**Autonomous cleaning robot for hard floors**

**Who needs it and why**
- A rental firm places cleaning robots in offices, shops and hotels. Units change hands often, get knocked, and are looked after by staff with little training.
- One machine must pick up dry litter and dust, and also scrub a floor and leave it dry.
- Volume: 3,000 a year.

**Cleaning**
- Scrub at least 280 mm wide and sweep at least 350 mm, at 0.7 m/s or more.
- Pick up litter 15 mm high. Hold 7 L of fine dust.
- Carry at least 10 L of clean water, and take back a whole fill before it has to stop.

**Getting about**
- Pass under tables with 700 mm clear and through 600 mm gaps.
- Turn on the spot in a 1 m aisle.
- Climb ramps of 7 degrees with full tanks.
- Weigh no more than 60 kg dry.

**Power**
- Scrub for 4.5 hours on a charge, and recharge unattended within 2.5 hours.
- The dock exists: 29.2 V, up to 20 A, two sprung contacts 104 mm apart and 330 mm above the floor.

**Safety and handling**
- Stop before a stair edge.
- One stop button cuts every motor.
- Without power it stays put on a ramp, yet staff can free it and push it away. The grip is at least 800 mm above the floor and takes a 200 N push.
- IEC 60335-2-72 and IEC 63327 apply.

**Upkeep**
- Whatever fills up or wears out in daily cleaning is emptied or changed without tools.
- Indoor use, with dirty water, detergent, hair and grit.

## Design

**1. What the ramp and the shift demand**
- I design for 8 degrees, one more than asked. With 54 kg of machine and 11.5 kg of water in each tank, the slope pulls with 77 × 9.81 × sin 8° = 105 N.
- Two hub motors of 5 N m on 150 mm tyres give 2 × 5 / 0.075 = 133 N. That leaves 28 N for rolling and tool drag, with 10 N m peaks in hand. At 102 rpm the robot does 0.80 m/s.
- Coaxial gearmotors lose: only 33 mm is free between wheel bracket and battery hanger.
- The 6 mm steel bracket sees 86 MPa if 755 N lands on one wheel (755 N × 27 mm over 236 mm³); it yields at 235.
- A 25.6 V, 40 Ah lithium iron phosphate pack holds 1,024 Wh. At a mean 225 W that is 4.55 h. It hangs low between the wheels.

**2. Order of the tools under a short body**
- From the front: caster, debris tray, roller, drive wheels, squeegee. The squeegee comes last, so it wipes the wet strip that the tyres cross.
- Two 165 mm disc brushes would scrub the same width, but cannot throw litter into a tray. An 80 × 330 mm roller does both.
- One side brush reaches 248 mm to the right, so with the bristles' 164 mm to the left the sweep is 248 + 164 = 412 mm. The left hub has its own motor and takes the same brush, but is left bare.
- Litter up to 17 mm high passes under the tray's rear rail, past a rubber flap. The roller lifts it over the sill into 0.7 L.

**3. Wet and dry in one tank**
- A separate 8 L dust box over the 260 × 206 mm tank would add about 149 mm and make the robot 766 mm high. So the dust bag stands inside the waste tank and comes out for scrubbing.
- One 250 W, 15 kPa fan serves both paths. A plug valve in each riser shuts the idle one. At 15 L/s the 24 mm port carries dirt at 33 m/s.
- The filter hangs in a well moulded with the tank's floor. A bell keeps spray out, and a float shuts the bell if the water rises past the level probe.

**4. Tools that follow the floor**
- Each tool hangs on two chromed 16 mm rods in ball bushings. Its yoke lets go of the rods once the tool is down, so the floor sets the height.
- Links of 100 mm would swing the brush deck 2.6 mm sideways over its 45 mm of float. Its suction spigot has 1 mm or less around it in the riser, so straight guides win.
- The raised squeegee needs 14 N for its weight and 22 N for two compressed springs. Each self-locking actuator gives 150 N.
- The roller presses with about 37 N. At a friction of 0.5 it needs 37 × 0.5 × 0.04 = 0.74 N m. A 0.25 N m motor gives 0.95 through a 4:1 belt.

**5. A frame thin enough for the tanks**
- A 3 mm steel chassis carries everything. Two 2 mm side frames rise from it, with the tanks between them and the electronics outside.
- Frames of 20 mm tube would take 36 mm from a 262 mm wide tank, a seventh of its volume.

**6. A handle that disappears**
- A fixed grip at 800 mm fails under a 700 mm table. The rim of the top therefore folds up through 120 degrees, to about 900 mm.
- A 200 N push at 0.44 m is 88 N m. Two locking hinges hold 80 N m each.
- A 15 mm aluminium bow leads the load into them. In bending alone it sees at most 44 N m over 517 mm³ at its cable hole, or 85 MPa, against about 240 at yield.
- Rollers behind the wheels catch the robot if someone leans on the grip.

**7. Stopping, and staying stopped**
- The stop button opens two relays in series. Motors lose power; the computer stays on.
- Spring-applied brakes hold 2 × 6 / 0.075 = 160 N against 105 N. One rear lever frees both through cables and stays down.
- Drop sensors see the floor 199 mm ahead of the caster. At rated torque the full robot stops from 0.8 m/s in 225 mm, 50 ms of delay included. That is 26 mm too far, so the control caps the speed at 0.7 m/s (177 mm), and at 0.3 m/s downhill (139 mm).
- The bumper gives 4 mm. It senses a touch at creeping speed; lidar and cameras slow the robot first. If either is blind or faulty, the control keeps it creeping.

**Making, at 3,000 a year**
- Shells: PC-ABS, injection moulded, 3 mm walls with draft.
- Waste tank, brush hood and squeegee body: glass-filled PP, moulded. The tank is open above, so its core can leave.
- Clean tank: HDPE, rotationally moulded, because it is hollow and nearly closed.
- Frame: laser cut and bent, powder coated or zinc plated. Brush deck plates and top deck are stainless.
- Blades and gaskets: die cut. Lip and hood seal: extruded. Shafts: turned.
- Bought: motors, actuators, fan, pump, battery, sensors, computer, hinges, caster, brushes, bag and filter.

**Cables and hoses**
- Most motor leads run along the chassis; those to the computer, cameras and lid run along the frames. Braided loops cross the handle and lid hinges and drop to the brush deck.
- A sloping shield keeps drips off the boards.
- Clean water runs in 6 mm hose. A stretch hose follows the squeegee.

**Assembly**
1. Chassis: guide bushes, lifts, battery hangers, wheels, caster.
2. Nose with sensors, brush motors and bumper.
3. Risers with valves; then brush deck and squeegee carrier from below. The bushes are screwed down with the rods in them, so they take the rods' pitch.
4. Fan, battery, side frames, electronics, clean tank, front panel, then the waste tank with the top deck.
5. Shoulder, lid, handle, rear and side shells.
6. Roller, squeegee, skirt, tray, side brush, doors.

**Service**
- Right door off its magnets: the tray slides out; two thumb screws free the roller.
- Rear skirt off: two knobs free the squeegee, and twelve thumb screws its blades.
- The side brush pulls down off its hub.
- Handle and lid up: filler, bag and filter.
- Four screws from below lower the battery, once it is unplugged behind the left side shell.

**Check against the brief**
- The model that follows lacks the deeper waste tank, the second pack, the snap-in rail, the clip-on end seals, the bag sensor and the drop sensors' longer view called for here. All of them hold up its release.
- Scrubbing 328 mm, sweeping 412 mm, 0.7 m/s as capped under 7: met. Leaving it dry: the blades reach 6 mm past the scrubbed strip on each side; to be tested, above all in turns.
- Litter 15 mm: met, 17 mm with new bristles; the roller must be changed before bend and wear lower the deck by 2 mm. Dust 7 L: met, 8 L.
- Clean water 10 L: met, about 11.5 L to the overflow.
- Taking back a whole fill: **missed**. The probe stops the robot at 8.8 L. The tank must take 11.5: 2.7 L over its free 440 cm² is about 61 mm more height, and tipping has to be worked out again.
- Height: met, 617 mm, or about 678 with the deeper tank. Gap: met, 468 mm over bristles and pod.
- Turning: met; the brush tip sweeps an 878 mm circle.
- Ramp: met on drive force; grip on a wet ramp to be tested.
- Mass: 48 kg budgeted. The parts add up to nearer 54 kg by estimate; both meet 60, but the deeper tank and the second pack come on top. To be weighed, and slope pull and stopping distances worked out again.
- 4.5 h: **missed** as soon as the pack ages, and not yet shown with a new one, which gives 4.55 h on paper. The 225 W needs fan and roller well below their ratings; to be tested. The pack cannot grow between brush deck and squeegee, so a second one of 5 Ah must go under the clean tank, which can rise with the deeper waste tank; its mounting and wiring are to be worked out. At 225 W the 45 Ah last 5.1 h new, and 4.5 h at 88% of their capacity, when the packs must be changed.
- Recharge: 40 Ah / 20 A = 2 h, or 2.25 h with the second pack; the charge's tapering end comes on top and is to be tested. Dock contacts: met, 104 mm apart and 330 mm up.
- Stair edge: met on paper on a dry floor, with 199 - 177 = 22 mm to spare at the capped 0.7 m/s and full tanks. On a wet floor **missed** so far: the drop sensors must look further ahead by what a wet stop adds, which is to be tested. Reversing at 0.7 m/s, or at 0.3 m/s downhill: **missed**, as the rear edge sensors look down only 111 mm behind the drive axle; a lower cap is to be worked out.
- Stop button, holding on a ramp, release and grip height: met on paper. Holding also needs the tyres' grip, to be tested on a wet ramp.
- 200 N push: hinges and bow hold it by calculation if both hinges share it. What one takes from a push at a corner, and whether the robot tips over its caster, must be worked out; the rest of the load path, above all the front half of the grip, a moulding on a 3 mm steel spine, is to be tested.
- No tools: met for waste tank, tray, roller, squeegee, bag and filter, and for the side brush and the squeegee's blades. Plain screws would fail these last two, so the brush's soft cup is pushed on its hub, where two pegs turn it, and thumb screws hold the blades; their grip is to be tested. **Missed** for the sweeping lip, whose rail is held by screws: the tray passes 6 mm from the rail's axis, too near for a thumb screw's 16 mm head. How the rail can snap into the deck's end plates from below is to be worked out. The end seals are glued: **missed** too, until they clip on.
- Standards, knocks, dirty water, detergent, hair and grit: to be tested.

**Trade-offs and open points**
- Nothing senses a bag left in for scrubbing. This stays open: a bag sensor must be added before release.
- At the pump's full 0.4 L/min a fill lasts about half an hour, so a long shift needs refills.
- The drain hose starts 182 mm above the floor, so it empties into a floor drain, not a sink. Whether each site has one is to be asked of the buyer.

design.py (build123d, millimetres) builds the pieces and their assembly, and ends with product, the parts list, where each made piece names the folder of its shop programs. Its other words: bodies: what moves as one, the first standing still; joins: how the copies of a body hold; joints: a tree, each at 0 in the pose drawn; stops: copies that meet at the end of a range; couples: gears, screws, belts and cables; rolls: how it runs on the floor; springs: their two ends; cables: drawn only; order: each copy with the way it comes from, and how far; show: about six seconds of the product at work; along: threaded on before the wire is fixed; carries: the load of its use; yearly: how many are made in a year; spec: the ratings, loads, sizes and flows of such a product; drives: what moves each axis; harnesses: wires and cables with their ends, holds and runs, cut to length. Part 1 of 5:

FILE: design.py
"""X: the robot's left, -y: forward, z: up from the floor."""

import functools
import math

from build123d import *


SIDES = (1, -1)  # left, right
HANDS = list(enumerate(SIDES, 1))  # copy number, side
WALL, SEAM = 3, 0.8  # moulded shells
BOSS_D, PILOT_D, INSERT_D, INSERT_L = 8.5, 3.2, 5, 8  # for 3.9 thread-forming screws and M4 inserts
CLEAR = {3: 3.4, 4: 4.5, 5: 5.5, 6: 6.6, 8: 9}  # ISO 273 medium
CLINCH = {3: 4.2, 4: 5.4, 5: 6.4}  # holes for self-clinching nuts and standoffs; studs take their own diameter
LOOSE_M4 = 5.2  # where a long moulding meets a cut plate
FAR = 700  # beyond the whole robot

# Skin. Rows: height, half width, reach forward, reach back, fullness of the corners. Reaches
TORSO = ((138, 190, 256, 262, 4.6), (250, 188, 258, 263, 4.6), (350, 186, 256, 262, 4.5), (400, 185, 253, 261, 4.5), (420, 185, 250, 260, 4.4), (445, 184, 239, 259, 4.1),
         (470, 182, 229, 255, 3.8), (495, 177, 224, 246, 3.6), (510, 172, 222, 237, 3.5), (527, 168, 221, 226, 3.5))
BASE = ((42, 198, 267, 270, 7), (117, 198, 267, 270, 7))
LEDGE = ((117, 198, 267, 270, 7), (124, 196, 265, 268, 6.5), (131, 192, 260, 265, 5.6), (139, 186, 252, 258, 4.5))
HEAD = ((528, 167, 221, 225, 3.5), (590, 167, 221, 225, 3.5))
DRAFT = 0.7
BASE_Z, BAND_Z, TORSO_Z, NECK_Z, HANDLE_Z = BASE[0][0], LEDGE[0][0], TORSO[0][0], 524, HEAD[0][0]
BROW = ((-275, 414), (-250, 417), (-219, 424), (-160, 444), (-110, 467), (-60, 492))  # y, z of the seam over the front panel
BROW_GAP = 1.8
GRAIN_PITCH, GRAIN_W, GRAIN_DEPTH, GRAIN_ANGLE, GRAIN_X = 7, 2.5, 0.6, 48, 162
PANEL_Y, PANEL_SCREWS = -208, [(s * 148, z) for s in SIDES for z in (232, 380)]
RECESS_W, RECESS_H, RECESS_R, RECESS_Z, RECESS_Y = 138, 60, 9, 482, -214
EYE_X, EYE_Z, EYE_D = 47, 497, 20  # fill lamp and colour camera
DEPTH_EYE, STRIPE_PITCH = (-6, 499, 32, 18), 8  # x, z, width, height
FLOOR_EYE, FLOOR_TILT, FLOOR_CAMERA = (133, 23), 22, (90, 14, 11)  # the floor camera's window, and how far both look down
MIC_Z, MIC_W, MIC_H, MIC_PITCH = 436, 18, 5, 5
GRILLE_TOP, GRILLE_FOOT, GRILLE_ROWS, GRILLE_PITCH, GRILLE_D = (149, 511), (162, 462), 17, 3.6, 1.8
SHOULDER_SCREWS = [(s * x, z) for s in SIDES for x, z in ((100, 500), (146, 448))]
REAR_SCREWS = [(s * 120, z) for s in SIDES for z in (205, 400)]
VENT_X, VENT_Z, VENT_L, VENT_W, VENT_PITCH, VENTS = (42, -62), 180, 50, 6, 10, 7  # the vacuum blows out through the lowest three on the right
CHEEK = ((-122, 118), (186, 118), (156, 508), (-100, 508))  # y, z of a side shell's corners
CHEEK_X, CHEEK_LEAN, CHEEK_DEPTH, CHEEK_R, CHEEK_EDGE, CHEEK_CROWN = 199.5, 0.9, 33, 70, 22, 66
CHEEK_SEAT = 187
NOTCH_DEPTH, NOTCH_Z = 6, (311, 344)  # finger notch in the right side shell's front edge
CHEEK_SCREWS = ((-62, 200), (138, 200), (-50, 420), (112, 420))
STRIP_Z, STRIP_W, STRIP_IN = (172, 452), 12, 15
ARCH_R = 80
BUMPER_END, BUMPER_TRAVEL, RAIL_TOP, RAIL_T = -192, 4, 64, 3
BUMPER_SEAM, RAIL_SEAM = 46, 43  # corner grooves, by their angles round the body
POCKET_X, POCKET_W, POCKET_H, POCKET_Z, POCKET_Y = 127, 76, 32, 84, -245
LAMP_X, LAMP_W, LAMP_H, CORNER_X, CORNER_W = 109, 35, 27, 156, 12
MIDDLE_W, MIDDLE_H, PANE_T, PANE_W, DARK_W = 48, 34, 1.5, POCKET_W / 2, 22
POD_Y, POD_W, POD_Z, POD_BACK, POD_FOOT, POD_TOP = -153, 48, (62, 152), 198.5, 220, 215
POD_SCREWS, POD_EYE, POD_WIRE = (74, 100), 132, (-141, 87)
DOOR_Y, DOOR_MAGNETS, DOOR_PEGS, MAGNET_Z = (-124, 35), (-78, 26), (-90, -66), 108
SKIRT_Y, SKIRT_MAGNET, SKIRT_PEG, SKIRT_GAP = 191, 75, 92, 1.5
TOP_Z, TOP_SLOPE = 571, 4.4  # the top's height in the middle; it rises to the rear
HANDLE_W, HANDLE_GAP, SPINE_T = 30, 1.5, 3
BOW_T, BOW_Y, BOW_SCREWS, SPINE_SCREWS = 15, 18, (12, 48, 132, 168), (205, 245, 295, 335)  # the screws by their angles round the ring
KEYS_W, KEYS_H, KEYS_Z, PIP_PITCH = 39, 12, 541, 2.6
LID_Z, LID_BASE_T, LID_TAB = 526, 3, (151, -60)
LID_SCREWS = [(s * x, y) for s in SIDES for x, y in ((106, -115), (116, -50), (66, 174))]
SCREEN_W, SCREEN_L, SCREEN_Y, GLASS_T = 170, 105, -114, 1.2  # 7 inch
STOP_AT, STOP_D, SWITCH_AT = (-80, 92), 28, (80, 140)
DISH, DISH_DEPTH, DISH_BLEND = (0, 0, 88, 60, 16), 3, 10  # x, y, width, length and corner of the hollow between screen and lidar
LIDAR_Y, COLLAR_W, COLLAR_TOP, CAP_W, CAP_Z, HEIGHT, DOME_D, POST_AT = 70, 66, 594, 63, 611, 617, 42, 23

# Running gear
WHEEL_D, WHEEL_W, TRACK, AXLE_Y, BRACKET_X, BRACKET_T, AXLE_FLATS = 150, 40, 340, 110, 140, 6, 10
WHEEL_BOLTS = [(x, y) for x in (164, 177) for y in (-28, 28)]
ARM_T, ARM_X, ARM_Y, ARM_Z, ARM_BOLTS = 5, 178, 193, (100, 126), [(s * 20, 113) for s in SIDES]
TIP_AT, TIP_D, TIP_W = (228, 29), 24, 10  # the anti-tip rollers clear the foot of an 8 degree ramp
BRAKE_X, BRAKE_ARM, BRAKE_T = 148, 71, 2  # a Bowden cable lifts the release arm of each wheel brake
BOWDEN_Y, BOWDEN_D, BOWDEN_Z = AXLE_Y + BRAKE_ARM, 5, 212
RELEASE_CRANK, RELEASE_ARM, RELEASE_SWING, RELEASE_FOOT, RELEASE_BOLTS = 22, 62, 36, 34, ((-22, 27), (8, -27))
RELEASE_X, RELEASE_AT = 147, (BOWDEN_Y + RELEASE_CRANK, 314)
CASTER_Y, CASTER_D, CASTER_TRAIL, CASTER_H = -186, 56, 18, 78
CASTER_BOLTS = [(a * 28, b * 14) for a in SIDES for b in SIDES]
HAT_BOLTS = [(s * 68, y) for s in SIDES for y in (-12, 48)]
BRUSH_X, BRUSH_Y, BRUSH_R, TUFTS, HUB_D, HUB_Z, HUB_H, HUB_BOLT, GEARMOTOR_BOLT = 150, -196, 98, 9, 38, 21, 19, 12, 15.5
BRISTLE_D, BRISTLE_KNEE = 1.4, 84  # the floor bends the tufts from this radius outward

# Frame
CHASSIS_Z, CHASSIS_T, SHEET_T = 165, 3, 2
FLOOR_Z = CHASSIS_Z + CHASSIS_T
SILL_X, SILL_Y, SILL_Z, SILL_NOTCH, TAIL_X, TAIL_Y = 191, (-97, 35), 100, (78, 20), (51, 109), 251
NOSE_Y, NOSE_Z, EAR_X, EAR_Y = -238, (44, 114), 176, -128
NOSE_BOLTS = [(x, -220) for x in (-88, 0, 88)] + [(s * (EAR_X - 12), EAR_Y - 11) for s in SIDES]
FRAME_X, FRAME_FRONT, FRAME_BACK = 135, -228, 228
FRAME_OUT = FRAME_X + SHEET_T
FRAME_BOLTS = [(150, y) for y in (-178, -45, 40, 164)]
DECK_Z, DECK_BOLTS = 517, [(148, y) for y in (-88, 88)]
DECK_TOP = DECK_Z + SHEET_T
VISOR_Y, VISOR_BOLTS = -185, [(x, -167) for x in (-60, 0, 60)]
BATTERY_SIZE, BATTERY_Z, PAD_T = (208, 152, 132), 30, 3
CRADLE_Z, HANGER_BOLTS, CRADLE_BOLTS = BATTERY_Z - PAD_T, [(119, s * 30) for s in SIDES], [(119, s * 14) for s in SIDES]
CABLE_WAY_D, HOSE_WAY = 22, (60, -6)
CABLE_WAYS = [(92, 2), (118, 50), (-118, 50), (118, 163), HOSE_WAY]
DECK_WAYS, LID_WAYS, WAY_SIZE, HANDLE_WAY = [(s * 38, 184) for s in SIDES], [(s * 38, 178) for s in SIDES], (32, 17, 7), (96, 197)
FRAME_TIES = ((-48, 300), (-48, 460), (-66, 504), (198, 452))

# Bumper slides and sensor mounts
SLIDES = [(a * 66, POCKET_Z + b * 22) for a in SIDES for b in SIDES]
SLEEVE_Y, SLEEVE_L, VANE_X, VANE_Y, LUG = -254, 22.5, 43, -248, 24
DROP_X, DROP_W, DROP_TILT = 138, 10, 35
SHELF_X, TONGUE_X, TONGUE_BOLT, CAMERA_BOLT = (120, 170), 48, 36, 55
EDGE_SENSOR, EDGE_LUG, FRONT_EDGE, REAR_EDGE = (26, 19, 14), 8, (-143, 66), (221, 109)
REAR_EYE, REAR_NOTCH = (sum(TAIL_X) / 2, 146), (42, 26)

# Lifts
LIFT_Y = {"brush": -32, "squeegee": 202}
RAISED = {"brush": 25, "squeegee": 30}  # the robot stands with both tools up; their sizes below are those at the floor
SINK = {"brush": 10, "squeegee": 20}  # the yokes go on so far after the tools touch, which can then follow the floor over the ends of an 8 degree ramp
RISE = {"brush": 35, "squeegee": 52}  # the floor can lift them so far
STROKE = {tool: RAISED[tool] + SINK[tool] for tool in LIFT_Y}
ROD_X, ROD_D, ROD_Z, YOKE_LOW, YOKE_T, YOKE_W = 116, 15.99, {"brush": 95, "squeegee": 46}, 208, 5, 20  # the rods are 16 g6 over their chrome
YOKE_Z = {tool: YOKE_LOW + SINK[tool] for tool in LIFT_Y}
GUIDE_D, GUIDE_L, GUIDE_FLANGE, GUIDE_BOLTS = 28, 70, 6, [(a * 11, b * 15.5) for a in SIDES for b in SIDES]  # LMHC16LUU
GUIDE_FOOT = FLOOR_Z - (GUIDE_L - GUIDE_FLANGE) / 2
JACK_BOLTS, JACK_H = (-14, 24), 27

# Brush deck
ROLLER_Y, ROLLER_D, ROLLER_L, CORE_D, PLATE_X, BEAM_T, END_FLOAT = -20, 80, 330, 50, 168, 3, 1.5
ROLLER_Z, PLATE_OUT, HOOD_Z = ROLLER_D / 2, PLATE_X + SHEET_T, ROD_Z["brush"] - BEAM_T
MOTOR_Y, MOTOR_Z, MOTOR_PILOT, BELT_PITCH, TEETH, BELT_X, BELT_W = -87.5, 106, 17, 3, (15, 60), 174, 9
MOTOR_BOLTS, HOUSING_BOLTS = [polar(15, a) for a in (45, 135, 225, 315)], [polar(15, a) for a in (90, 210, 330)]
BEAM_BOLTS, TIE_RODS, TAKE_UP = ((-44, 107), (10, 107)), ((-115.2, 22), (-66, 23)), 1
GUARD_H, GUARD_BOLTS, CAP_BOLTS = 17, ((-86, 58), (-8, 86)), [(ROLLER_Y - s * 18, 84.5) for s in SIDES]
SPRAY_Y, SPRAY_Z, SPRAY_INLET, HOOD_BOLT_X, HOOD_BOLT_Y = -37, 83, -60, 140, 12
ELBOW_Z, ELBOW_REACH, ELBOW_TURN, PUSH_IN, TUBE_STOP = 118, 22, -30, 17, 4  # an 8 mm push-in fitting takes 17 of tube
TRAY_Y, TRAY_Z, TRAY_SILL, TRAY_BEVEL, SIEVE_D, SIEVE_PITCH = (-119.5, -65.5), (19, 73), 65, 12.5, 3, 20
LIP_L, HOOD_EDGE, HOOD_BEAD = 2 * PLATE_X - 1, (26.5, 10), 0.8

# Squeegee
SQUEEGEE_Y, SQUEEGEE_HALF, CHANNEL, CHANNEL_END, SQUEEGEE_Z = 236, 170, 19, 146, (16, 42)
SQUEEGEE_R = {-1: 880, 1: 293}  # of the front and the rear face: the blades meet at their tips
BLADE_T, BLADE_H, STRIP_T, STRIP_H, BLADE_SCREW_Z, BLADE_SCREWS = 2, 36, 1, 18, 27, range(-135, 136, 54)
KNOB_X, KNOB_Y, BLADE_INSERT, HOLDER_T = 48, 234, (4, 4), ROD_Z["squeegee"] - SQUEEGEE_Z[1]
STUB_L, STRETCH_D, STRETCH_TURNS = 16, 35, 9
BLADE_SET, SUPPORT_X, SUPPORT_W = 2, 132, 19  # two rollers meet the floor when the blades have given 2, and their edges trail at 40 degrees
SUPPORT_AT = (186.5, TIP_D / 2 + BLADE_SET)

# Water and air
CLEAN_X, CLEAN_Y, CLEAN_Z, TANK_WALL, FILLER_Y, FILLER_D = 131, (-224, -140, -54), (171, 436, 500), 4, -97, 52
OUTLET_AT, PUMP_Z, VALVE_AT, FOOT_BOLT, TANK_BUFFERS = (-160, 194), 290, (-112, 280), 19, ((-135, 240), (-135, 400))
FUNNEL_D, OVERFLOW_AT, OVERFLOW_D, OVERFLOW_WALL, OVERFLOW_Z = 78, (-95, -97), 25, 1.5, (158, 491)
DAM_W, DAM_H, DAM_Y, DAM_INSET = 6, 5, 168, WALL - 0.4  # the foam rim of the top deck
WASTE_W, WASTE_L, WASTE_Y, WASTE_Z, WASTE_R, FLANGE, FLANGE_T = 260, 206, 61, (238, 515), 62, (268, 226, 60), 4
WASTE_BOLTS = [(a * x, WASTE_Y + b * y) for x, y in ((115, 89), (45, 108)) for a in SIDES for b in SIDES]
MOUTH, FALL, PAD_Z, PAD_D = (0, 61, 226, 182, 46), (1.5, 6.5), 265.4, 45  # the tank's floor falls to its drain by so many degrees, leftward and rearward
DRAIN_AT, DRAIN_D, DRAIN_BORE, DRAIN_Y, DRAIN_Z, DRAIN_BEND = (88, 136), 26, 20, 254, (182, 500), 78
BARB_L, BARB_REACH, CLIP_W, HOLDER_Z, CHANNEL_Y = 20, 35, 9, 484, 238.5
PIPE_D, PIPE_WALL, SPIGOT_D, SPIGOT_L, GROMMET_D, NIP = 32, 1.8, 28, 80, 36, 0.8  # a grommet's bore is NIP under its pipe: a fifth of its wall
DRY_AT, DRY_Z, WET_Z, INLET_Z, ELBOW_R = (0, 0), (250, 278), (250, 438), 488, 45
RISERS, SLEEVE_Z = [DRY_AT, (0, SQUEEGEE_Y)], (144, 210)
PLUG_Z, PLUG_D, PORT_D, SOCKET_L, DRUM_WALL, DRUM_X, DRUM_BOLTS = 230, 36, 24, 10, 2.5, (-17.5, 22), [polar(24.5, a) for a in (135, 315)]
FAN_AT, FAN_D, FAN_Z, FAN_H, RING_T, RING_SET = (VENT_X[1], 108), 116, 176, 56, 8, 5.4  # the foam rings on fan and dust valve, free and fitted
WELL_AT, WELL_BORE, WELL_TOP, STAND_BORE, STAND_TOP, STAND_WALL, CORE_DRAFT = (-60, 100), 54, 504, 28, 500, 2.6, 0.55
FILTER_D, FILTER_BORE, FILTER_H, PLEATS, FILTER_CAP = 48, 28, 236, 32, (64, 3)
BELL_D, BELL_Z, BELL_T, FLOAT_H, FLOAT_LIFT = 100, (494, 519.5), 2, 26, 20
FAN_FEET = [polar(66, a) for a in (0, 135, 240)]
LEVEL_AT, PROBE_AT, PROBE_D, PROBE_L = (-88, 196), (60, 460), 18, 30

# Electrics and hinges
BOARD_W, BOARD_H, BOARD_T, BOARD_Z, BOARD_Y, PILLAR_H = 100, 140, 1.6, 330, {"control": -25, "power": 90}, 8
BOARD_HOLES = [(a * (BOARD_W / 2 - 5), b * (BOARD_H / 2 - 5)) for a in SIDES for b in (-1, 0, 1)]
SHIELD_Y, SHIELD_Z, SHIELD_REACH, SHIELD_SLOPE, SHIELD_T, SHIELD_BOLTS = (-78, 150), (485, 499), 39, 20, 1, ((-40, 493), (110, 493))
LIGHT_W, LIGHT_L, LIGHT_X, LIGHT_Z, LIGHT_HOLES = 14, 240, 177, 325, (-90, 0, 90)
COMPUTER_AT, COMPUTER_SIZE, DRIVER_AT, DRIVER_SIZE = (32, 394), (96, 96, 40), (36, 284), (140, 84, 32)
SPEAKER_AT, SPEAKER_BOLTS = (-112, 482), ((0, -22), (0, 22))
CONTACT_X, CONTACT_Z, CONTACT_W, CONTACT_L, CONTACT_T, CONTACT_H, CONTACT_BOLT, TERMINAL, CARRIER_T = 52, 330, 22, 50, 1.5, 31, 37, 55, 5
HINGE_Y, HINGE_Z, HINGE_PITCH, HINGE_BOLT_Y, SWING = 240, 527, 57, 207, 120
FIXED_BOLT, LEAF_BOLT, REST_AT, HALL_AT = 23, 8, (48, -203), (-146, 118)
LID_HINGE_BOLTS, LID_STUDS = [(s * 19, HINGE_BOLT_Y) for s in SIDES], [(s * 7, 181) for s in SIDES]
LID_RESTS = [(0, -150), *((s * 128.5, y) for s in SIDES for y in (-5, 75))]
CROSSBAR_T, CROSSBAR_Y, CROSSBAR_BOLTS = 8, (165, 193), ((174, 489), (183, 457))

# Sockets of the boards: series, edge (or "face"), place along it (or x, y), nets from pin 1
LINK = "+24V_AUX GND VIN GND +12V GND +5V GND CAN_H CAN_L RUN_A PRECHARGE RUN_B STOP_SENSE FAN_PWM FAN_FG ROLLER_PWM ROLLER_FG BAT_SENSE DOCK_SENSE RELAY_SENSE MOTOR_SENSE"
SOCKETS = {
    "Power board": {
        "J1": ("XT60 male", "right", -18, "GND VBAT"),
        "J2": ("XT60 female", "right", 36, "GND VDOCK"),
        "J3": ("XT60 female", "bottom", 2, "GND +24V_WHEELS"),
        "J4": ("PH", "bottom", -12.5, "GND CAN_H CAN_L"),
        "J5": ("VH", "bottom", 26, "+24V_FAN +24V_FAN GND GND FAN_PWM FAN_FG"),
        "J6": ("VH", "bottom", -29, "+24V_ROLLER GND ROLLER_PWM ROLLER_FG GND"),
        "J7": ("XH", "top", -28, "+12V_MAIN +12V_MAIN GND GND CAN_H CAN_L"),
        "J8": ("PH", "top", -12, "+12V STOP_A +12V STOP_B"),
        "J9": ("XH", "top", 2, "VBAT_FUSED VIN"),
        "J10": ("PHD", "face", (-40, 33), LINK)},
    "Control board": {
        "J1": ("PHD", "face", (34, 33), LINK),
        "J2": ("PHD", "bottom", -28, "+24V_AUX BRUSH_L +24V_AUX BRUSH_R +12V LAMPS +5V GND BUS_H BUS_L +5V GND BUMP_L +5V GND BUMP_R"),
        "J3": ("PHD", "bottom", 30, "DECK_UP DECK_DOWN +3V3 GND DECK_POT BLADE_UP BLADE_DOWN +3V3 GND BLADE_POT +24V_AUX DRY_SHUT +24V_AUX WET_SHUT"),
        "J4": ("XH", "left", 20, "+24V_AUX PUMP +24V_AUX VALVE"),
        "J5": ("PH", "bottom", -6, "+5V GND CLEAN_LEVEL"),
        "J6": ("PHD", "top", -4, "+5V GND WASTE_LEVEL +5V GND HANDLE_UP KEY_A KEY_LAMPS KEY_B GND +12V STRIPS"),
        "J7": ("PH", "left", 45, "+12V STRIPS"),
        "J8": ("PH", "bottom", 10, "+5V GND BUS_H BUS_L")},
    "Light board": {"J1": ("PH", "back", (0, 111), "+12V STRIPS")},
}

X, Y, Z = Vector(1, 0, 0), Vector(0, 1, 0), Vector(0, 0, 1)
ADD, CUT, KEEP = Mode.ADD, Mode.SUBTRACT, Mode.INTERSECT


def tan(degrees):
    return math.tan(math.radians(degrees))


def polar(radius, degrees):
    return radius * math.cos(math.radians(degrees)), radius * math.sin(math.radians(degrees))


def plan(z=0):
    """Sketch plane with x and y."""
    return Plane.XY.offset(z)


def front(y=0):
    """Sketch plane with x and z."""
    return Plane.XZ.offset(-y)


def flank(x=0):
    """Sketch plane with y and z."""
    return Plane.YZ.offset(x)


def facing(point, way, across=None):
    """The place of a piece whose own z points that way, and its own x across."""
    return Plane(point, x_dir=across, z_dir=way).location


def outline(plane, corners):
    """A closed sketch through corners (u, v) or (u, v, radius)."""
    with BuildSketch() as sketch:
        Polygon(*[c[:2] for c in corners], align=None)
        for u, v, radius in (c for c in corners if len(c) == 3 and c[2]):
            fillet(sketch.vertices().sort_by_distance((u, v, 0))[0], radius)
    return plane * sketch.face()


def both_ways(half):
    """The corners of an outline that is symmetric about its v axis."""
    return [*half, *((-c[0], *c[1:]) for c in reversed(half))]


def panel(plane, u, v, width, height, radius=0):
    """A rectangle about (u, v) with round corners."""
    return outline(plane, [(u + a * width / 2, v + b * height / 2, radius) for a, b in ((-1, -1), (1, -1), (1, 1), (-1, 1))])


def push(sketch, way, mode=ADD):
    extrude(sketch, amount=way.length, dir=way.normalized(), mode=mode)


def taper(sketches, mode=ADD):
    add(Solid.make_loft([s.outer_wire() for s in sketches], ruled=True), mode=mode)


def block(x0, x1, y0, y1, z0, z1, mode=ADD):
    with Locations(((x0 + x1) / 2, (y0 + y1) / 2, (z0 + z1) / 2)):
        Box(abs(x1 - x0), abs(y1 - y0), abs(z1 - z0), mode=mode)


def posts(points, way, d, draft=0, mode=ADD):
    """A round boss from each point along way; with draft it widens on its way."""
    grow = way.length * tan(draft)
    planes = [Plane(p, z_dir=way) for p in points]
    add([Solid.make_cone(d / 2, d / 2 + grow, way.length, p) if draft else Solid.make_cylinder(d / 2, way.length, p) for p in planes], mode=mode)


def holes(points, way, d, draft=0):
    posts(points, way, d, draft, CUT)


def pilots(points, way):
    holes(points, way, PILOT_D, -DRAFT)


def insert_bores(seats):
    """Seats for the inserts of handle and lid; each boss is cored up to the top."""
    holes(seats, Z * INSERT_L, INSERT_D)
    for x, y, z in seats:
        holes([(x, y, z + INSERT_L)], Z * (top_z(y) - z - INSERT_L - 3.5), INSERT_D, -0.55)


def shave(z, y, keep):
    """Trims a rim that runs along y so that it has draft: it lies at z at that end, and rises toward the waist."""
    split(bisect_by=Plane((0, y, z), z_dir=(0, math.copysign(tan(DRAFT), y), 1)), keep=keep)


def turned(profile, mode=ADD):
    """Revolves corners (radius, z) about z."""
    revolve(outline(front(), profile), Axis.Z, mode=mode)


def folded(plane, line, t, way):
    """Sheet of thickness t along a middle line with square bends of inner radius t."""
    points = [Vector(*p) for p in line]
    runs = [(b - a).normalized() for a, b in zip(points, points[1:])]
    corners = []
    for side in SIDES:
        edge = []
        for k, p in enumerate(points):
            a, b = runs[max(k - 1, 0)], runs[min(k, len(runs) - 1)]
            turn = round(a.cross(b).Z)
            q = p + Z.cross(a + b if turn else a) * (side * t / 2)
            edge.append((q.X, q.Y, t * (1.5 - turn * side / 2) * abs(turn)))
        corners += edge[::side]
    push(outline(plane, corners), way)


def mirrored(piece):
    with BuildPart() as other:
        add(piece.mirror(Plane.YZ))
    return other.part


# ---------------------------------------------------------------- skin


def row_at(rows, z):
    """A skin's sizes at a height, on curves that pass through the rows and never overshoot them."""
    rates = [[(v - u) / (b[0] - a[0]) for u, v in zip(a, b)] for a, b in zip(rows, rows[1:])]
    slopes = [rates[0], *([2 * p * q / (p + q) if p * q > 0 else 0 for p, q in zip(a, b)] for a, b in zip(rates, rates[1:])), rates[-1]]
    k = sum(z > r[0] for r in rows[1:-1])
    h = rows[k + 1][0] - rows[k][0]
    t = (z - rows[k][0]) / h
    return [(1 + 2 * t) * (1 - t) ** 2 * a + t * (1 - t) ** 2 * h * p + t * t * (3 - 2 * t) * b + t * t * (t - 1) * h * q
            for a, b, p, q in zip(rows[k], rows[k + 1], slopes[k], slopes[k + 1])][1:]


def lean(rows):
    """Front and rear shells leave their moulds along y, so their flanks lean in from the waist."""
    return tan(DRAFT) if rows in (TORSO, HEAD) else 0


def girth(rows, z, angle, inset=0):
    """A point of a skin, by its angle round the body from +x, moved in by a wall of that thickness."""
    if inset:
        along = girth(rows, z, angle + 0.1) - girth(rows, z, angle - 0.1)
        out = along.cross(Z).normalized()
        slope = (girth(rows, z + 0.5, angle) - girth(rows, z - 0.5, angle)).dot(out)
        return girth(rows, z, angle) - out * (inset * math.hypot(1, slope))
    half, forward, back, n = row_at(rows, z)
    u, v = polar(1, angle)
    size = (abs(u) ** n + abs(v) ** n) ** (1 / n)
    y = v / size * (back if v > 0 else forward)
    return Vector(u / size * (half - lean(rows) * abs(y)), y, z)


def nose_y(rows, x, z):
    """Where the front of a skin lies."""
    half, forward, _, n = row_at(rows, z)
    y = forward
    for _ in range(4):
        y = forward * (1 - (abs(x) / (half - lean(rows) * y)) ** n) ** (1 / n)
    return -y


def section(rows, z, inset=0, slope=0, steps=24):
    """A skin's outline at a height: a rear and a front curve. With slope it rises to the rear."""
    def point(angle):
        p = girth(rows, z, angle, inset)
        return p + Z * (p.Y * tan(slope))
    edges = []
    for way in SIDES:
        points = [point(90 - 90 * way + 180 * k / steps) for k in range(steps + 1)]
        pace = abs(points[1].Y)
        ends = [Vector(-lean(rows), end, end * tan(slope)) * (way * pace) for end in SIDES]
        edges.append(Edge.make_spline(points, ends, parameters=list(range(steps + 1)), scale=False))
    return Face(Wire(edges))


@functools.cache
def skin(rows, inset=0):
    """The solid inside a skin; with inset, the room behind its wall, which runs out at both ends."""
    past = 0.3 if inset else 0
    z0, z1 = rows[0][0] - past, rows[-1][0] + past
    count = max(len(rows), round((z1 - z0) / 18)) if len(rows) > 2 else 2
    return Solid.make_loft([section(rows, z0 + (z1 - z0) * k / (count - 1), inset).outer_wire() for k in range(count)], ruled=count == 2)


def top_z(y):
    return TOP_Z + y * tan(TOP_SLOPE)


def top_plane(x, y):
    return Plane((x, y, top_z(y)), x_dir=X, z_dir=(0, -tan(TOP_SLOPE), 1))


def cheek_edge(z, rear=False):
    """y of a side shell's front or rear edge."""
    (y0, z0), (y1, z1) = (CHEEK[1], CHEEK[2]) if rear else (CHEEK[0], CHEEK[3])
    return y0 + (y1 - y0) * (z - z0) / (z1 - z0)


def cheek_outline(plane, edge, crown, foot, ridge=()):
    top, radius = CHEEK[2][1] - crown, CHEEK_R - 1.5 * edge
    return outline(plane, [(cheek_edge(foot) + edge, foot), (cheek_edge(foot, True) - edge, foot),
                           (cheek_edge(top, True) - edge, top, radius), *ridge, (cheek_edge(top) + edge, top, radius)])


@functools.cache
def cheek(inset=0):
    """The pillow of the left side shell: flat in the middle, rolling in at the edges and far more at the top."""
    face = Plane((CHEEK_X + BAND_Z * tan(CHEEK_LEAN), 0, 0), x_dir=Y, z_dir=(1, 0, tan(CHEEK_LEAN)))
    wires = []
    for k in range(8):
        cos, sin = polar(1, 8 + k * (11.3 if inset else 11))
        plane = face.offset((CHEEK_DEPTH - inset) * cos - CHEEK_DEPTH)
        wires.append(cheek_outline(plane, CHEEK_EDGE - (CHEEK_EDGE - inset) * sin, CHEEK_CROWN - (CHEEK_CROWN - inset) * sin, BASE_Z - inset).outer_wire())
    return Solid.make_loft(wires)


def cut_cheek_openings():
    push(cheek_outline(flank(-FAR), -SEAM, -SEAM, BASE_Z, [(0, CHEEK[2][1] + SEAM + 1.6)]), X * 2 * FAR, CUT)


def below_brow(lift=0):
    """Side view of all that lies under the seam between front panel and shoulder."""
    line = [(y, z + lift) for y, z in BROW]
    with BuildSketch(flank(-FAR)) as sketch:
        with BuildLine():
            Spline(*line)
            Polyline(line[-1], (line[-1][0], 0), (line[0][0], 0), line[0])
        make_face()
    return sketch.sketch


def grain():
    """The V grooves of the front panel; each runs out before the panel's edge."""
    rise, foot, middle = tan(GRAIN_ANGLE), TORSO_Z + 3, (TORSO_Z + BROW[1][1]) / 2
    across = polar(GRAIN_W, GRAIN_ANGLE + 90)
    count = int((GRAIN_X + (middle - foot) / rise) / GRAIN_PITCH) - 2
    grooves = []
    for k in range(-count, count + 1):
        start = k * GRAIN_PITCH
        reach = start + (BROW[1][1] - middle) / rise
        top = BROW[1][1] - 3 + 7 * min(abs(reach) / GRAIN_X, 1) ** 6
        x0, x1 = max(start + (foot - middle) / rise, -GRAIN_X), min(start + (top - middle) / rise, GRAIN_X)
        steps = max(4, round((x1 - x0) / 11))
        wires = []
        for i in range(steps + 1):
            x = x0 + (x1 - x0) * i / steps
            z = middle + (x - start) * rise
            corners = [(x + s * across[0], z + s * across[1], -GRAIN_DEPTH if s else GRAIN_DEPTH) for s in (-1, 0, 1)]
            wires.append(Wire.make_polygon([(u, nose_y(TORSO, u, v) + deep, v) for u, v, deep in corners]))
        grooves.append(Solid.make_loft(wires))
    return Compound(grooves)


def grille():
    """x and z of the speaker holes: staggered rows that narrow downward."""
    spots = []
    for row in range(GRILLE_ROWS):
        f = row / (GRILLE_ROWS - 1)
        x, z = (a + (b - a) * f for a, b in zip(GRILLE_TOP, GRILLE_FOOT))
        count = min(4 - row % 2, GRILLE_ROWS + 1 - row)
        spots += [(s * (x + (k - (count - 1) / 2) * GRILLE_PITCH), z) for k in range(count) for s in SIDES]
    return spots


def strip_slot(gap=0):
    (y0, z0), (y1, z1) = ((cheek_edge(z) + STRIP_IN, z) for z in STRIP_Z)

    def slot(x):
        grow = gap + (CHEEK_X - x) * tan(DRAFT)
        half, r = STRIP_W / 2 + grow, 4 + grow
        return outline(flank(x), [(y0 - half, z0 - grow, r), (y0 + half, z0 - grow, r), (y1 + half, z1 + grow, r), (y1 - half, z1 + grow, r)])
    return [slot(CHEEK_X - CHEEK_DEPTH), slot(CHEEK_X + WALL)]


def base_wall(y0, y1, x0=-FAR, ledge=True):
    """The stretch of the base's wall between two stations, with the ledge that leans in over it."""
    for rows in (BASE, LEDGE) if ledge else (BASE,):
        add(skin(rows) - skin(rows, WALL))
    block(x0, FAR, y0, y1, 0, FAR, KEEP)


def pod_outline(x, inset=0):
    return panel(flank(x), POD_Y, sum(POD_Z) / 2, POD_W - 2 * inset, POD_Z[1] - POD_Z[0] - 2 * inset, 8 - inset)


# ---------------------------------------------------------------- shells; their origin is the robot's


def make_front_panel():
    with BuildPart() as room:
        add(skin(TORSO, WALL))
        holes([(x, PANEL_Y, z) for x, z in PANEL_SCREWS], -Y * 35, BOSS_D, 1)
    with BuildPart() as shell:
        add(skin(TORSO))
        add(room.part, mode=CUT)
        push(below_brow(), X * 2 * FAR, KEEP)
        shave(TORSO_Z, BROW[0][0], Keep.TOP)
        cut_cheek_openings()
        for x, z in PANEL_SCREWS:
            pilots([(x, PANEL_Y, z)], Y * (nose_y(TORSO, x, z) + 5.5 - PANEL_Y))
        add(shell.part.cut(grain()), mode=Mode.REPLACE)
    return shell.part


def make_shoulder_shell():
    def recess(grow):
        return [panel(front(y), 0, RECESS_Z, RECESS_W + 2 * g, RECESS_H + 2 * g, RECESS_R + g) for y, g in ((RECESS_Y + grow, grow), (RECESS_Y - 40, grow + 2))]
    seats = [(x, VISOR_Y, z) for x, z in SHOULDER_SCREWS]
    with BuildPart() as room:
        add(skin(TORSO, WALL))
        taper(recess(2.5), CUT)
        holes(seats, -Y * 45, BOSS_D, 1)
    with BuildPart() as dimple:
        taper([panel(front(nose_y(TORSO, 0, MIC_Z) - 20 * g), 0, MIC_Z, MIC_W + 2 * g, MIC_H + 2 * g, 2 + g) for g in (-0.2, 0.2)])
        add(skin(TORSO, 0.4), mode=CUT)
    with BuildPart() as shell:
        add(skin(TORSO))
        add(room.part, mode=CUT)
        block(-FAR, FAR, -FAR, -SEAM / 2, BROW[0][1] - 10, FAR, KEEP)
        shave(NECK_Z, -TORSO[-1][2], Keep.BOTTOM)
        push(below_brow(BROW_GAP), X * 2 * FAR, CUT)
        cut_cheek_openings()
        taper(recess(0), CUT)
        push(panel(front(RECESS_Y), 0, RECESS_Z + 3, RECESS_W - 10, RECESS_H - 10, 5), Y * 5, CUT)
        for x, y, z in seats:
            pilots([(x, y, z)], Y * (nose_y(TORSO, x, z) + 4.5 - y))
        add(dimple.part, mode=CUT)
        holes([(x, nose_y(TORSO, x, z) + 22, z) for x, z in grille() + [(k * MIC_PITCH, MIC_Z) for k in (-1, 0, 1)]], -Y * 32, GRILLE_D - 0.5, DRAFT)
    return shell.part


def floor_eye(out=0):
    """The seat of the floor camera's window; z is the way the camera looks."""
    cos, sin = polar(1, FLOOR_TILT)
    return Plane((0, RECESS_Y - 6.5, RECESS_Z - 7.5), x_dir=X, z_dir=(0, -cos, -sin)).offset(out)


def make_camera_fascia():
    """Gloss insert of the recess, with the slanted frame of the floor camera's window and the sill under it."""
    def frame(inset):
        return [panel(front(RECESS_Y - deep), 0, floor_eye().origin.Z, FLOOR_EYE[0] - 2 * g, FLOOR_EYE[1] - 1.4 - 2 * g, 3 - g) for deep, g in ((0, inset), (12, inset + 0.2))]
    foot = RECESS_Z - RECESS_H / 2 + 6
    with BuildPart() as fascia:
        taper(frame(0))
        split(bisect_by=floor_eye(), keep=Keep.BOTTOM)
        push(panel(front(RECESS_Y), 0, RECESS_Z, RECESS_W - 0.6, RECESS_H - 0.6, RECESS_R), -Y * 2)
        taper(frame(2), CUT)
        taper([panel(front(RECESS_Y - 2), 0, foot, 124, 8, 3), panel(front(RECESS_Y - 11), 0, foot, 123, 7, 2.5), panel(front(RECESS_Y - 13), 0, foot, 119, 3, 1)])
        taper([panel(front(RECESS_Y), 0, foot, 120, 4.2, 1.5), panel(front(RECESS_Y - 10.5), 0, foot, 119, 3, 1)], CUT)
        holes([(s * EYE_X, RECESS_Y, EYE_Z) for s in SIDES], -Y * 2, EYE_D + 1)
        push(panel(front(RECESS_Y), *DEPTH_EYE, 2), -Y * 2, CUT)
    return fascia.part


def make_pane(width, height, radius):
    with BuildPart() as pane:
        push(panel(plan(), 0, 0, width, height, radius), Z * PANE_T)
    return pane.part


def make_camera_window():
    return make_pane(*FLOOR_EYE, 3)


def make_lamp_window():
    return make_pane(PANE_W - 0.4, POCKET_H - 1, 3)


def make_corner_window():
    return make_pane(DARK_W - 0.4, POCKET_H - 1, 1.5)


def make_middle_window():
    return make_pane(MIDDLE_W - 2, MIDDLE_H - 2, 4)


def make_rear_shell():
    def channel(wall):
        """It is a little narrower than the drain hose, and grips it."""
        return [panel(front(floor - wall + deep), DRAIN_AT[0], sum(DRAIN_Z) / 2 + 10, DRAIN_D + 2 * g, DRAIN_Z[1] - DRAIN_Z[0] + 10 + 2 * g, 7 + g) for deep, g in ((0, wall - 0.5), (40, wall + 0.2))]
    seats, floor = [(x, FRAME_BACK, z) for x, z in REAR_SCREWS], CHANNEL_Y
    with BuildPart() as room:
        add(skin(TORSO, WALL))
        taper(channel(2.5), CUT)
        holes(seats, Y * 50, 14, 1)
    with BuildPart() as shell:
        add(skin(TORSO))
        add(room.part, mode=CUT)
        block(-FAR, FAR, SEAM / 2, FAR, 0, FAR, KEEP)
        shave(NECK_Z, TORSO[-1][2], Keep.BOTTOM)
        shave(TORSO_Z, BASE[0][3], Keep.TOP)
        cut_cheek_openings()
        holes([(x, y + WALL, z) for x, y, z in seats], Y * 50, 9.5, 1)
        holes(seats, Y * WALL, CLEAR[4])
        vents = [panel(front(FRAME_BACK), x, VENT_Z + k * VENT_PITCH, VENT_L, VENT_W, 1.5) for x in VENT_X for k in range(VENTS)]
        push(vents + [panel(front(FRAME_BACK), s * CONTACT_X, CONTACT_Z, CONTACT_W + 3, CONTACT_L + 3, 1) for s in SIDES], Y * 60, CUT)
        taper(channel(0), CUT)
        holes([(DRAIN_AT[0], floor, HOLDER_Z)], -Y * WALL, CLEAR[3])
        push(panel(front(FRAME_BACK), DRAIN_AT[0], DRAIN_Z[0] + 32, DRAIN_D + 8, 68, 4), Y * 60, CUT)
        push(outline(front(180), both_ways([(HINGE_PITCH + 32, NECK_Z - 13, 3), (HINGE_PITCH + 36, NECK_Z + 2)])), Y * 90, CUT)
        push([panel(front(FRAME_BACK), *spot, *REAR_NOTCH, 4) for spot in paired([REAR_EYE])], Y * 60, CUT)
        push(panel(front(RELEASE_AT[0]), -RELEASE_X, RELEASE_AT[1], 11, 52, 3), Y * 60, CUT)
    return shell.part


@functools.cache
def make_left_side_shell():
    seats = [(CHEEK_SEAT, y, z) for y, z in CHEEK_SCREWS]
    with BuildPart() as room:
        add(cheek(WALL))
        holes(seats, X * 20, 14, 2)
    with BuildPart() as shell:
        add(cheek())
        add(room.part, mode=CUT)
        split(bisect_by=Plane((CHEEK_X, 0, CHEEK[0][1]), z_dir=(tan(DRAFT), 0, 1)))
        holes([(0, AXLE_Y, WHEEL_D / 2)], X * FAR, 2 * ARCH_R)
        push(outline(front(), [(0, 0), (179, 0), (179, 163), (0, 173)]), -Y * FAR, CUT)  # room for the lifted brush deck
        taper(strip_slot(0.1), CUT)  # with room for the adhesive
        holes([(x + 2.5, y, z) for x, y, z in seats], X * 20, 9, 2)
        holes(seats, X * WALL, CLEAR[4])
    return shell.part


def make_right_side_shell():
    def notch(x, grow):
        (y0, z0), (y1, z1) = ((cheek_edge(z) + NOTCH_DEPTH + grow, z - s * 5 * grow) for z, s in zip(NOTCH_Z, SIDES))
        return outline(flank(x), [(y0 - 15, z0), (y0, z0), (y1, z1), (y1 - 15, z1)])
    with BuildPart() as shell:
        add(make_left_side_shell().mirror(Plane.YZ))
        taper([notch(-CHEEK_X, 0), notch(-FRAME_OUT, 0.8)], CUT)
    return shell.part


@functools.cache
def make_left_light_strip():
    with BuildPart() as strip:
        with Locations(X):  # it stands 1 proud
            add(cheek())
            add(cheek(WALL), mode=CUT)
        taper(strip_slot(), KEEP)
    return strip.part


def make_right_light_strip():
    return mirrored(make_left_light_strip())


def cut_corner_seams(angle, out=0):
    at = girth(BASE, BASE_Z, -angle, -out)
    push([outline(plan(), [(s * (at.X + u), at.Y + v) for u, v in both_ways([(0.6, -4), (0.4, 1.2)])]) for s in SIDES], Z * FAR, CUT)


def make_bumper():
    def pocket(side, grow):
        return [panel(front(y), side * POCKET_X, POCKET_Z, POCKET_W + 2 * g, POCKET_H + 2 * g, 3 + g) for y, g in ((POCKET_Y + grow, grow), (POCKET_Y - 30, grow + 1.5))]
    seats = [(x, SLEEVE_Y, z) for x, z in SLIDES]
    face, rows = nose_y(BASE, 0, POCKET_Z), (BASE[0], (BAND_Z + 2, *BASE[1][1:]))
    with BuildPart() as room:
        add(skin(rows, WALL))
        holes(seats, -Y * 15, BOSS_D, 1)
        for s in SIDES:
            taper(pocket(s, WALL), CUT)
            taper([panel(front(y), s * VANE_X, POCKET_Z, w + 4, w) for y, w in ((VANE_Y, 1.6), (face, 2.1))], CUT)  # vane of the bumper switch
    with BuildPart() as bumper:
        add(skin(rows))
        add(room.part, mode=CUT)
        block(-FAR, FAR, -FAR, BUMPER_END, 0, FAR, KEEP)
        shave(BASE_Z, BROW[0][0], Keep.TOP)
        shave(BAND_Z, BROW[0][0], Keep.BOTTOM)
        for s in SIDES:
            taper(pocket(s, 0), CUT)
            push([panel(front(POCKET_Y), s * x, POCKET_Z, w, LAMP_H, 1.5) for x, w in ((LAMP_X, LAMP_W), (DROP_X, DROP_W), (CORNER_X, CORNER_W))], Y * WALL, CUT)
        push(panel(front(face + PANE_T + 0.2), 0, POCKET_Z, MIDDLE_W, MIDDLE_H, 5), -Y * WALL, CUT)
        push(panel(front(face), 0, POCKET_Z, MIDDLE_W - 9, MIDDLE_H - 9, 3), Y * 2 * WALL, CUT)
        pilots(seats, -Y * 10.5)
        cut_corner_seams(BUMPER_SEAM)
    return bumper.part


def make_gloss_band():
    with BuildPart() as band:
        add(skin(LEDGE))
        add(skin(LEDGE, WALL), mode=CUT)
        block(-FAR, FAR, -FAR, POD_Y - POD_W / 2 - BUMPER_TRAVEL - 1, 0, FAR, KEEP)
        shave(BAND_Z, BROW[0][0], Keep.TOP)
        shave(TORSO_Z - 1, BROW[0][0], Keep.BOTTOM)
        push(Pos(0, 0, -2) * section(LEDGE, TORSO_Z - 1.6, WALL), Z * 6, CUT)  # blunts the inner rim
    return band.part


def make_bumper_rail():
    with BuildPart() as rail:
        taper([section(BASE, z, -out) for z, out in ((BASE_Z, 1), (BASE_Z + 4, RAIL_T), (RAIL_TOP - 2, RAIL_T), (RAIL_TOP, 1))])
        push(section(BASE, BASE_Z - 1), Z * 2 * RAIL_TOP, CUT)
        block(-FAR, FAR, -FAR, BUMPER_END, 0, FAR, KEEP)
        cut_corner_seams(RAIL_SEAM, RAIL_T)
    return rail.part


@functools.cache
def make_left_pod_panel():
    """The short skirt behind the bumper; its pad is the pod's back."""
    seats = [(EAR_X, POD_Y, z) for z in POD_SCREWS]
    with BuildPart() as skirt:
        add(skin(BASE))
        block(0, FAR, BUMPER_END + BUMPER_TRAVEL + 1, DOOR_Y[0] - SEAM, 0, FAR, KEEP)
        taper([pod_outline(POD_BACK), pod_outline(POD_BACK - 2 * WALL, -0.1)])
        push(section(BASE, BASE_Z - 1, 2.3), Z * POD_Z[1], CUT)
        posts(seats, X * (POD_BACK - 1 - EAR_X), BOSS_D, 1)
        for z in POD_SCREWS:
            taper([panel(flank(EAR_X), POD_Y, z, 30, 1.6), panel(flank(POD_BACK - 2), POD_Y, z, 31, 2.2)])  # takes a knock on the pod
        holes(seats, X * 30, CLEAR[4], DRAFT)
        holes([(EAR_X, *POD_WIRE)], X * 30, 12, DRAFT)
    return skirt.part


def make_right_pod_panel():
    return mirrored(make_left_pod_panel())

def make_pod():
    """Wedge over a side sensor, the same on both sides; its origin is the middle of its back, at floor level."""
    high, middle = POD_Z[1] - POD_Z[0], sum(POD_Z) / 2
    face = Plane(((POD_FOOT + POD_TOP) / 2 - POD_BACK, 0, middle), x_dir=Y, z_dir=(high, 0, POD_FOOT - POD_TOP))

    def wedge(t):
        return [panel(flank(), 0, middle, POD_W - 2 * t, high - 2 * t, 8 - t), panel(face.offset(-2 - t / 2), 0, 0, POD_W - 2 - 2 * t, high - 2 - 2 * t, 7 - t),
                panel(face.offset(-t), 0, 0, POD_W - 6 - t, high - 6 - t, 5 - t / 2)]
    seats = [(0, 0, z) for z in POD_SCREWS]
    with BuildPart() as room:
        taper(wedge(2.2))
        holes(seats, X * 30, 8, 1)
    with BuildPart() as pod:
        taper(wedge(0))
        add(room.part, mode=CUT)
        pilots(seats, X * 17)
        push(panel(flank(), 0, POD_EYE, 21, 13, 3), X * 30, CUT)
    return pod.part


@functools.cache
def make_left_service_door():
    seats = [(SILL_X, y, MAGNET_Z) for y in DOOR_MAGNETS]
    with BuildPart() as door:
        base_wall(*DOOR_Y, 0, ledge=False)
        posts(seats, X * 5, 14, 1)
        holes(seats, X * 3, 10.1)
        posts([(SILL_X - 3, y, MAGNET_Z + 3) for y in DOOR_PEGS], X * 8, 4, 1)
        holes([(SILL_X, sum(DOOR_Y) / 2, BASE_Z - 23)], X * 10, 60)  # finger notch
    return door.part


def make_right_service_door():
    return mirrored(make_left_service_door())


def make_rear_skirt():
    """It pulls off its magnets and pegs, for the squeegee."""
    seats, deep = [(s * SKIRT_MAGNET, TAIL_Y, MAGNET_Z) for s in SIDES], BASE[0][3] - 2 - TAIL_Y
    x, y = TAIL_X[1] + SKIRT_GAP, TAIL_Y + SKIRT_GAP
    with BuildPart() as skirt:
        base_wall(SKIRT_Y, FAR)
        shave(BASE_Z, -BROW[0][0], Keep.TOP)
        shave(TORSO_Z - 1, -BROW[0][0], Keep.BOTTOM)
        push(outline(plan(TORSO_Z), both_ways([(x + 10, y - 10), (x, y)])), -Z * 10, CUT)  # the ledge clears the chassis's tail tabs
        posts(seats, Y * deep, 13, 1)
        holes(seats, Y * 3, 10.1)
        holes(seats, Y * (deep - 1), 8.5, -DRAFT)
        posts([(s * SKIRT_PEG, TAIL_Y - 5, MAGNET_Z) for s in SIDES], Y * (deep + 5), 4, DRAFT)
    return skirt.part


def ring_spots(angles):
    return [tuple(girth(HEAD, HANDLE_Z, angle, HANDLE_W / 2 + 1))[:2] for angle in angles]


def handle_seats():
    """The handle's bosses stand on the bow at the rear, and on the spine in front."""
    return [(x, y, HANDLE_Z + SPINE_T + BOW_T * (y > BOW_Y)) for x, y in ring_spots(BOW_SCREWS + SPINE_SCREWS)]


def keypad_window():
    return panel(front(-HEAD[0][2] + 9), 0, KEYS_Z, KEYS_W, KEYS_H, 5)


def make_handle(keypad=True):
    """The rim of the top: a ring, open below, that folds up to push the robot by."""
    def wall(steps):
        return [section(HEAD, HANDLE_Z, steps[0]), *(section(HEAD, TOP_Z - down, inset, TOP_SLOPE) for down, inset in steps[1:])]
    seats = handle_seats()
    with BuildPart() as room:
        taper(wall([WALL, (8.5, 7.3), (5, 10), (WALL, 15)]))
        taper(wall([HANDLE_W - WALL, (0, HANDLE_W - WALL - 0.8)]), CUT)
        holes(seats, Z * 70, BOSS_D, 0.6)
    with BuildPart() as handle:
        taper(wall([0, (7, 4.5), (2.2, 8), (0, 14)]))
        taper(wall([HANDLE_W, (-1, HANDLE_W - 0.8)]), CUT)
        add(room.part, mode=CUT)
        insert_bores(seats)
        if keypad:
            push(keypad_window(), -Y * 15, CUT)
    return handle.part


def lid_gate():
    return girth(HEAD, LID_Z, 2, HANDLE_W + HANDLE_GAP + WALL / 2)


def make_lid():
    def dish(wall):
        x, y, width, length, radius = DISH
        return [panel(top_plane(x, y).offset(-wall - f * DISH_DEPTH), 0, 0, width - 2 * f * DISH_BLEND, length - 2 * f * DISH_BLEND, radius - f * DISH_BLEND) for f in (1, -0.1)]
    edge = HANDLE_W + HANDLE_GAP
    seats = [(x, y, LID_Z) for x, y in LID_SCREWS]
    screen = top_plane(0, SCREEN_Y)
    with BuildPart() as room:
        taper([section(HEAD, LID_Z, edge + WALL), section(HEAD, TOP_Z - WALL, edge + WALL + 0.8, TOP_SLOPE)])
        taper(dish(WALL), CUT)
        holes(seats, Z * 70, BOSS_D, 0.6)
    with BuildPart() as lid:
        taper([section(HEAD, LID_Z, edge), section(HEAD, TOP_Z - 1, edge + 0.8, TOP_SLOPE), section(HEAD, TOP_Z, edge + 2, TOP_SLOPE)])
        add(room.part, mode=CUT)
        insert_bores(seats)
        push(panel(screen.offset(-GLASS_T), 0, 0, SCREEN_W + 1.5, SCREEN_L + 1.5, 3), Z * 5, CUT)
        push(panel(screen, 0, 0, SCREEN_W - 8, SCREEN_L - 8, 2), -Z * 5, CUT)
        taper(dish(0), CUT)
        holes([(*at, LID_Z) for at in (STOP_AT, SWITCH_AT)], Z * 70, 16.6)  # 16 mm panel switches
        push(panel(plan(LID_Z), 0, LIDAR_Y, COLLAR_W - 10, COLLAR_W - 10, 8), Z * 70, CUT)
    return lid.part


def lidar_posts(z):
    return [(a * POST_AT, LIDAR_Y + b * POST_AT, z) for a in SIDES for b in SIDES]


def make_lidar_collar():
    def square(z, inset):
        return panel(plan(z), 0, LIDAR_Y, COLLAR_W - 2 * inset, COLLAR_W - 2 * inset, 12 - inset)
    with BuildPart() as collar:
        taper([square(TOP_Z, -0.3), square(COLLAR_TOP - 2, 0.5), square(COLLAR_TOP, 2.5)])
        taper([square(TOP_Z, 2.4), square(COLLAR_TOP - WALL, 3.2)], CUT)
        split(bisect_by=top_plane(0, 0))
        holes([(0, LIDAR_Y, COLLAR_TOP)], -Z * WALL, DOME_D + 2)
        holes(lidar_posts(COLLAR_TOP), -Z * WALL, 4.3)
    return collar.part


def make_lidar_cap():
    def square(z, inset):
        return panel(plan(z), 0, LIDAR_Y, CAP_W - 2 * inset, CAP_W - 2 * inset, 11 - inset)
    with BuildPart() as cap:
        taper([square(CAP_Z, 0), square(HEIGHT - 1.5, 0.3), square(HEIGHT, 2)])
        taper([square(CAP_Z, 2.2), square(HEIGHT - 2.5, 2.5)], CUT)
        posts(lidar_posts(COLLAR_TOP), Z * (HEIGHT - 2 - COLLAR_TOP), 5.5, 0.7)
        posts(lidar_posts(COLLAR_TOP), -Z * WALL, 4)
    return cap.part


# ---------------------------------------------------------------- frame


def paired(spots):
    return [(s * x, y) for s in SIDES for x, y in spots]


def about(centre, spots):
    return [(centre[0] + u, centre[1] + v) for u, v in spots]


def pierce(plane, spots, d, reach=8):
    """Holes through a sheet that lies near the plane."""
    holes([plane.from_local_coords((u, v, -reach)) for u, v in spots], plane.z_dir * 2 * reach, d)


def window(plane, u, v, width, height, radius=2, reach=6):
    push(panel(plane.offset(-reach), u, v, width, height, radius), plane.z_dir * 2 * reach, CUT)


def rod_spots():
    return [(s * ROD_X, y) for y in LIFT_Y.values() for s in SIDES]


def guide_bolts():
    return [spot for rod in rod_spots() for spot in about(rod, GUIDE_BOLTS)]


def jack_bolts():
    return [(x, y) for y in LIFT_Y.values() for x in JACK_BOLTS]


def hinge_bolts(offset):
    return paired([(HINGE_PITCH + s * offset, HINGE_BOLT_Y) for s in SIDES])


def case_bolts(size):
    return [(a * (size[0] / 2 - 12), b * (size[1] / 2 + 4)) for a in SIDES for b in SIDES]


def board_bolts():
    return [spot for y in BOARD_Y.values() for spot in about((y, BOARD_Z), BOARD_HOLES)]


def light_plane(side):
    """A light board lies along the front edge of its side shell."""
    up = Vector(0, CHEEK[3][0] - CHEEK[0][0], CHEEK[3][1] - CHEEK[0][1]).normalized()
    return Plane((side * LIGHT_X, cheek_edge(LIGHT_Z) + STRIP_IN + 2, LIGHT_Z), x_dir=up.cross(X * side), z_dir=X * side)


def light_bolts():
    return [tuple(light_plane(1).from_local_coords((0, v)))[1:] for v in LIGHT_HOLES]


def carrier_bolts():
    return [(REAR_SCREWS[0][0], CONTACT_Z + s * CONTACT_BOLT) for s in SIDES]


def edge_bolts(at):
    return about(at, paired([(EDGE_LUG, 0)]))


def rear_eye_bolts():
    return paired(about(REAR_EYE, paired([(LUG, 0)])))


def make_chassis():
    top, middle, t = plan(FLOOR_Z), CHASSIS_Z + CHASSIS_T / 2, CHASSIS_T
    edge = [(100, -244, 30), (138, -231, 20), (160, -200, 20), (160, EAR_Y - 26, 4), (EAR_X, EAR_Y - 26, 3), (EAR_X, EAR_Y + 2, 3), (160, EAR_Y + 2, 4), (160, -106, 4), (184, -106, 6),
            (184, 156, 6), (160, 156, 4), (160, 205, 20), (128, 243, 20), (44, 243, 4), (28, 258, 8)]
    with BuildPart() as chassis:
        push(outline(plan(CHASSIS_Z), both_ways(edge)), Z * t)
        for s in SIDES:
            x = s * (SILL_X - t / 2)
            folded(front(SILL_Y[0]), [(x - s * 20, middle), (x, middle), (x, SILL_Z)], t, Y * (SILL_Y[1] - SILL_Y[0]))
            pierce(flank(x), [(y, MAGNET_Z + 3) for y in DOOR_PEGS], CLEAR[4])
            folded(flank(s * TAIL_X[0]), [(TAIL_Y - 20, middle), (TAIL_Y - t / 2, middle), (TAIL_Y - t / 2, ROD_Z["squeegee"] + RISE["squeegee"])], t, X * s * (TAIL_X[1] - TAIL_X[0]))
        window(flank(-SILL_X), ROLLER_Y, SILL_Z, SILL_NOTCH[0], 2 * SILL_NOTCH[1], 8)  # passes the roller and its cap
        pierce(front(TAIL_Y), paired([(SKIRT_PEG, MAGNET_Z)]), LOOSE_M4)
        pierce(front(TAIL_Y), rear_eye_bolts(), CLEAR[3])
        for spot in paired([REAR_EYE]):
            window(front(TAIL_Y), *spot, LAMP_H, CORNER_W + 1, 1)
        pierce(top, paired([(BRAKE_X, BOWDEN_Y)]), 6)  # M6
        pierce(top, paired(about((0, AXLE_Y), WHEEL_BOLTS)), CLEAR[6])
        pierce(top, paired(FRAME_BOLTS) + NOSE_BOLTS + about((0, CASTER_Y), HAT_BOLTS) + paired(about((0, AXLE_Y), HANGER_BOLTS)), CLINCH[5])
        pierce(top, jack_bolts() + about(FAN_AT, FAN_FEET), CLINCH[4])
        pierce(top, guide_bolts(), 4)  # M4
        pierce(top, rod_spots(), GUIDE_D + 0.6)
        pierce(top, [(0, y) for y in LIFT_Y.values()], 16)
        pierce(top, [*RISERS, OVERFLOW_AT], GROMMET_D)
        pierce(top, CABLE_WAYS, CABLE_WAY_D)
    return chassis.part


def make_wheel_bracket():
    """The same on both sides; its origin is on the floor under the middle of the axle line."""
    x, z = BRACKET_X + BRACKET_T / 2, CHASSIS_Z - BRACKET_T / 2
    with BuildSketch(flank(BRACKET_X)) as double_d:
        with Locations((0, WHEEL_D / 2)):
            Circle(6.1)
            Rectangle(AXLE_FLATS + 0.15, 14, mode=KEEP)
    with BuildPart() as bracket:
        folded(front(-40), [(x, WHEEL_D / 2 - 20), (x, z), (x + 42, z)], BRACKET_T, Y * 80)
        push(outline(flank(), both_ways([(18, WHEEL_D / 2 - 20, 10), (40, 120, 20), (40, FAR)])), X * FAR, KEEP)
        push(double_d.sketch, X * BRACKET_T, CUT)
        pierce(plan(z), WHEEL_BOLTS, 6)  # M6
        pierce(flank(x), ARM_BOLTS, 6)  # M6
    return bracket.part


@functools.cache
def make_left_tip_arm():
    """Reaches round the tyre to the roller that catches the robot when a hand bears down on the raised handle."""
    t, (z0, z1), (y, z) = ARM_T, ARM_Z, TIP_AT
    inner, outer = BRACKET_X - t / 2, ARM_X - t / 2
    with BuildPart() as arm:
        folded(plan(z0), [(inner, AXLE_Y - 31), (inner, ARM_Y), (outer, ARM_Y), (outer, y - 14)], t, Z * (z1 - z0))
        push(outline(flank(ARM_X), [(y - 14, z1), (y - 22, z0), (y - 9, z - 8, 6), (y + 8, z - 8, 6), (y + 8, z0 + 13, 6), (y - 5, z1, 6)]), -X * t)
        pierce(flank(inner), about((AXLE_Y, 0), ARM_BOLTS), CLEAR[6])
        pierce(flank(outer), [TIP_AT], 6)  # M6
        pierce(flank(outer), edge_bolts(REAR_EDGE), CLEAR[3])
    return arm.part


def make_right_tip_arm():
    return mirrored(make_left_tip_arm())


def make_caster_bracket():
    low, high = CASTER_H + CHASSIS_T / 2, CHASSIS_Z - CHASSIS_T / 2
    with BuildPart() as bracket:
        folded(front(-22), [(-78, high), (-52, high), (-52, low), (52, low), (52, high), (78, high)], CHASSIS_T, Y * 80)
        push(outline(flank(-FAR), [(22, 0), (FAR, 0), (FAR, high - 12), (58, high - 12), (22, low + 10)]), X * 2 * FAR, CUT)
        pierce(plan(low), CASTER_BOLTS, CLINCH[5])
        pierce(plan(high), HAT_BOLTS, CLEAR[5])
    return bracket.part
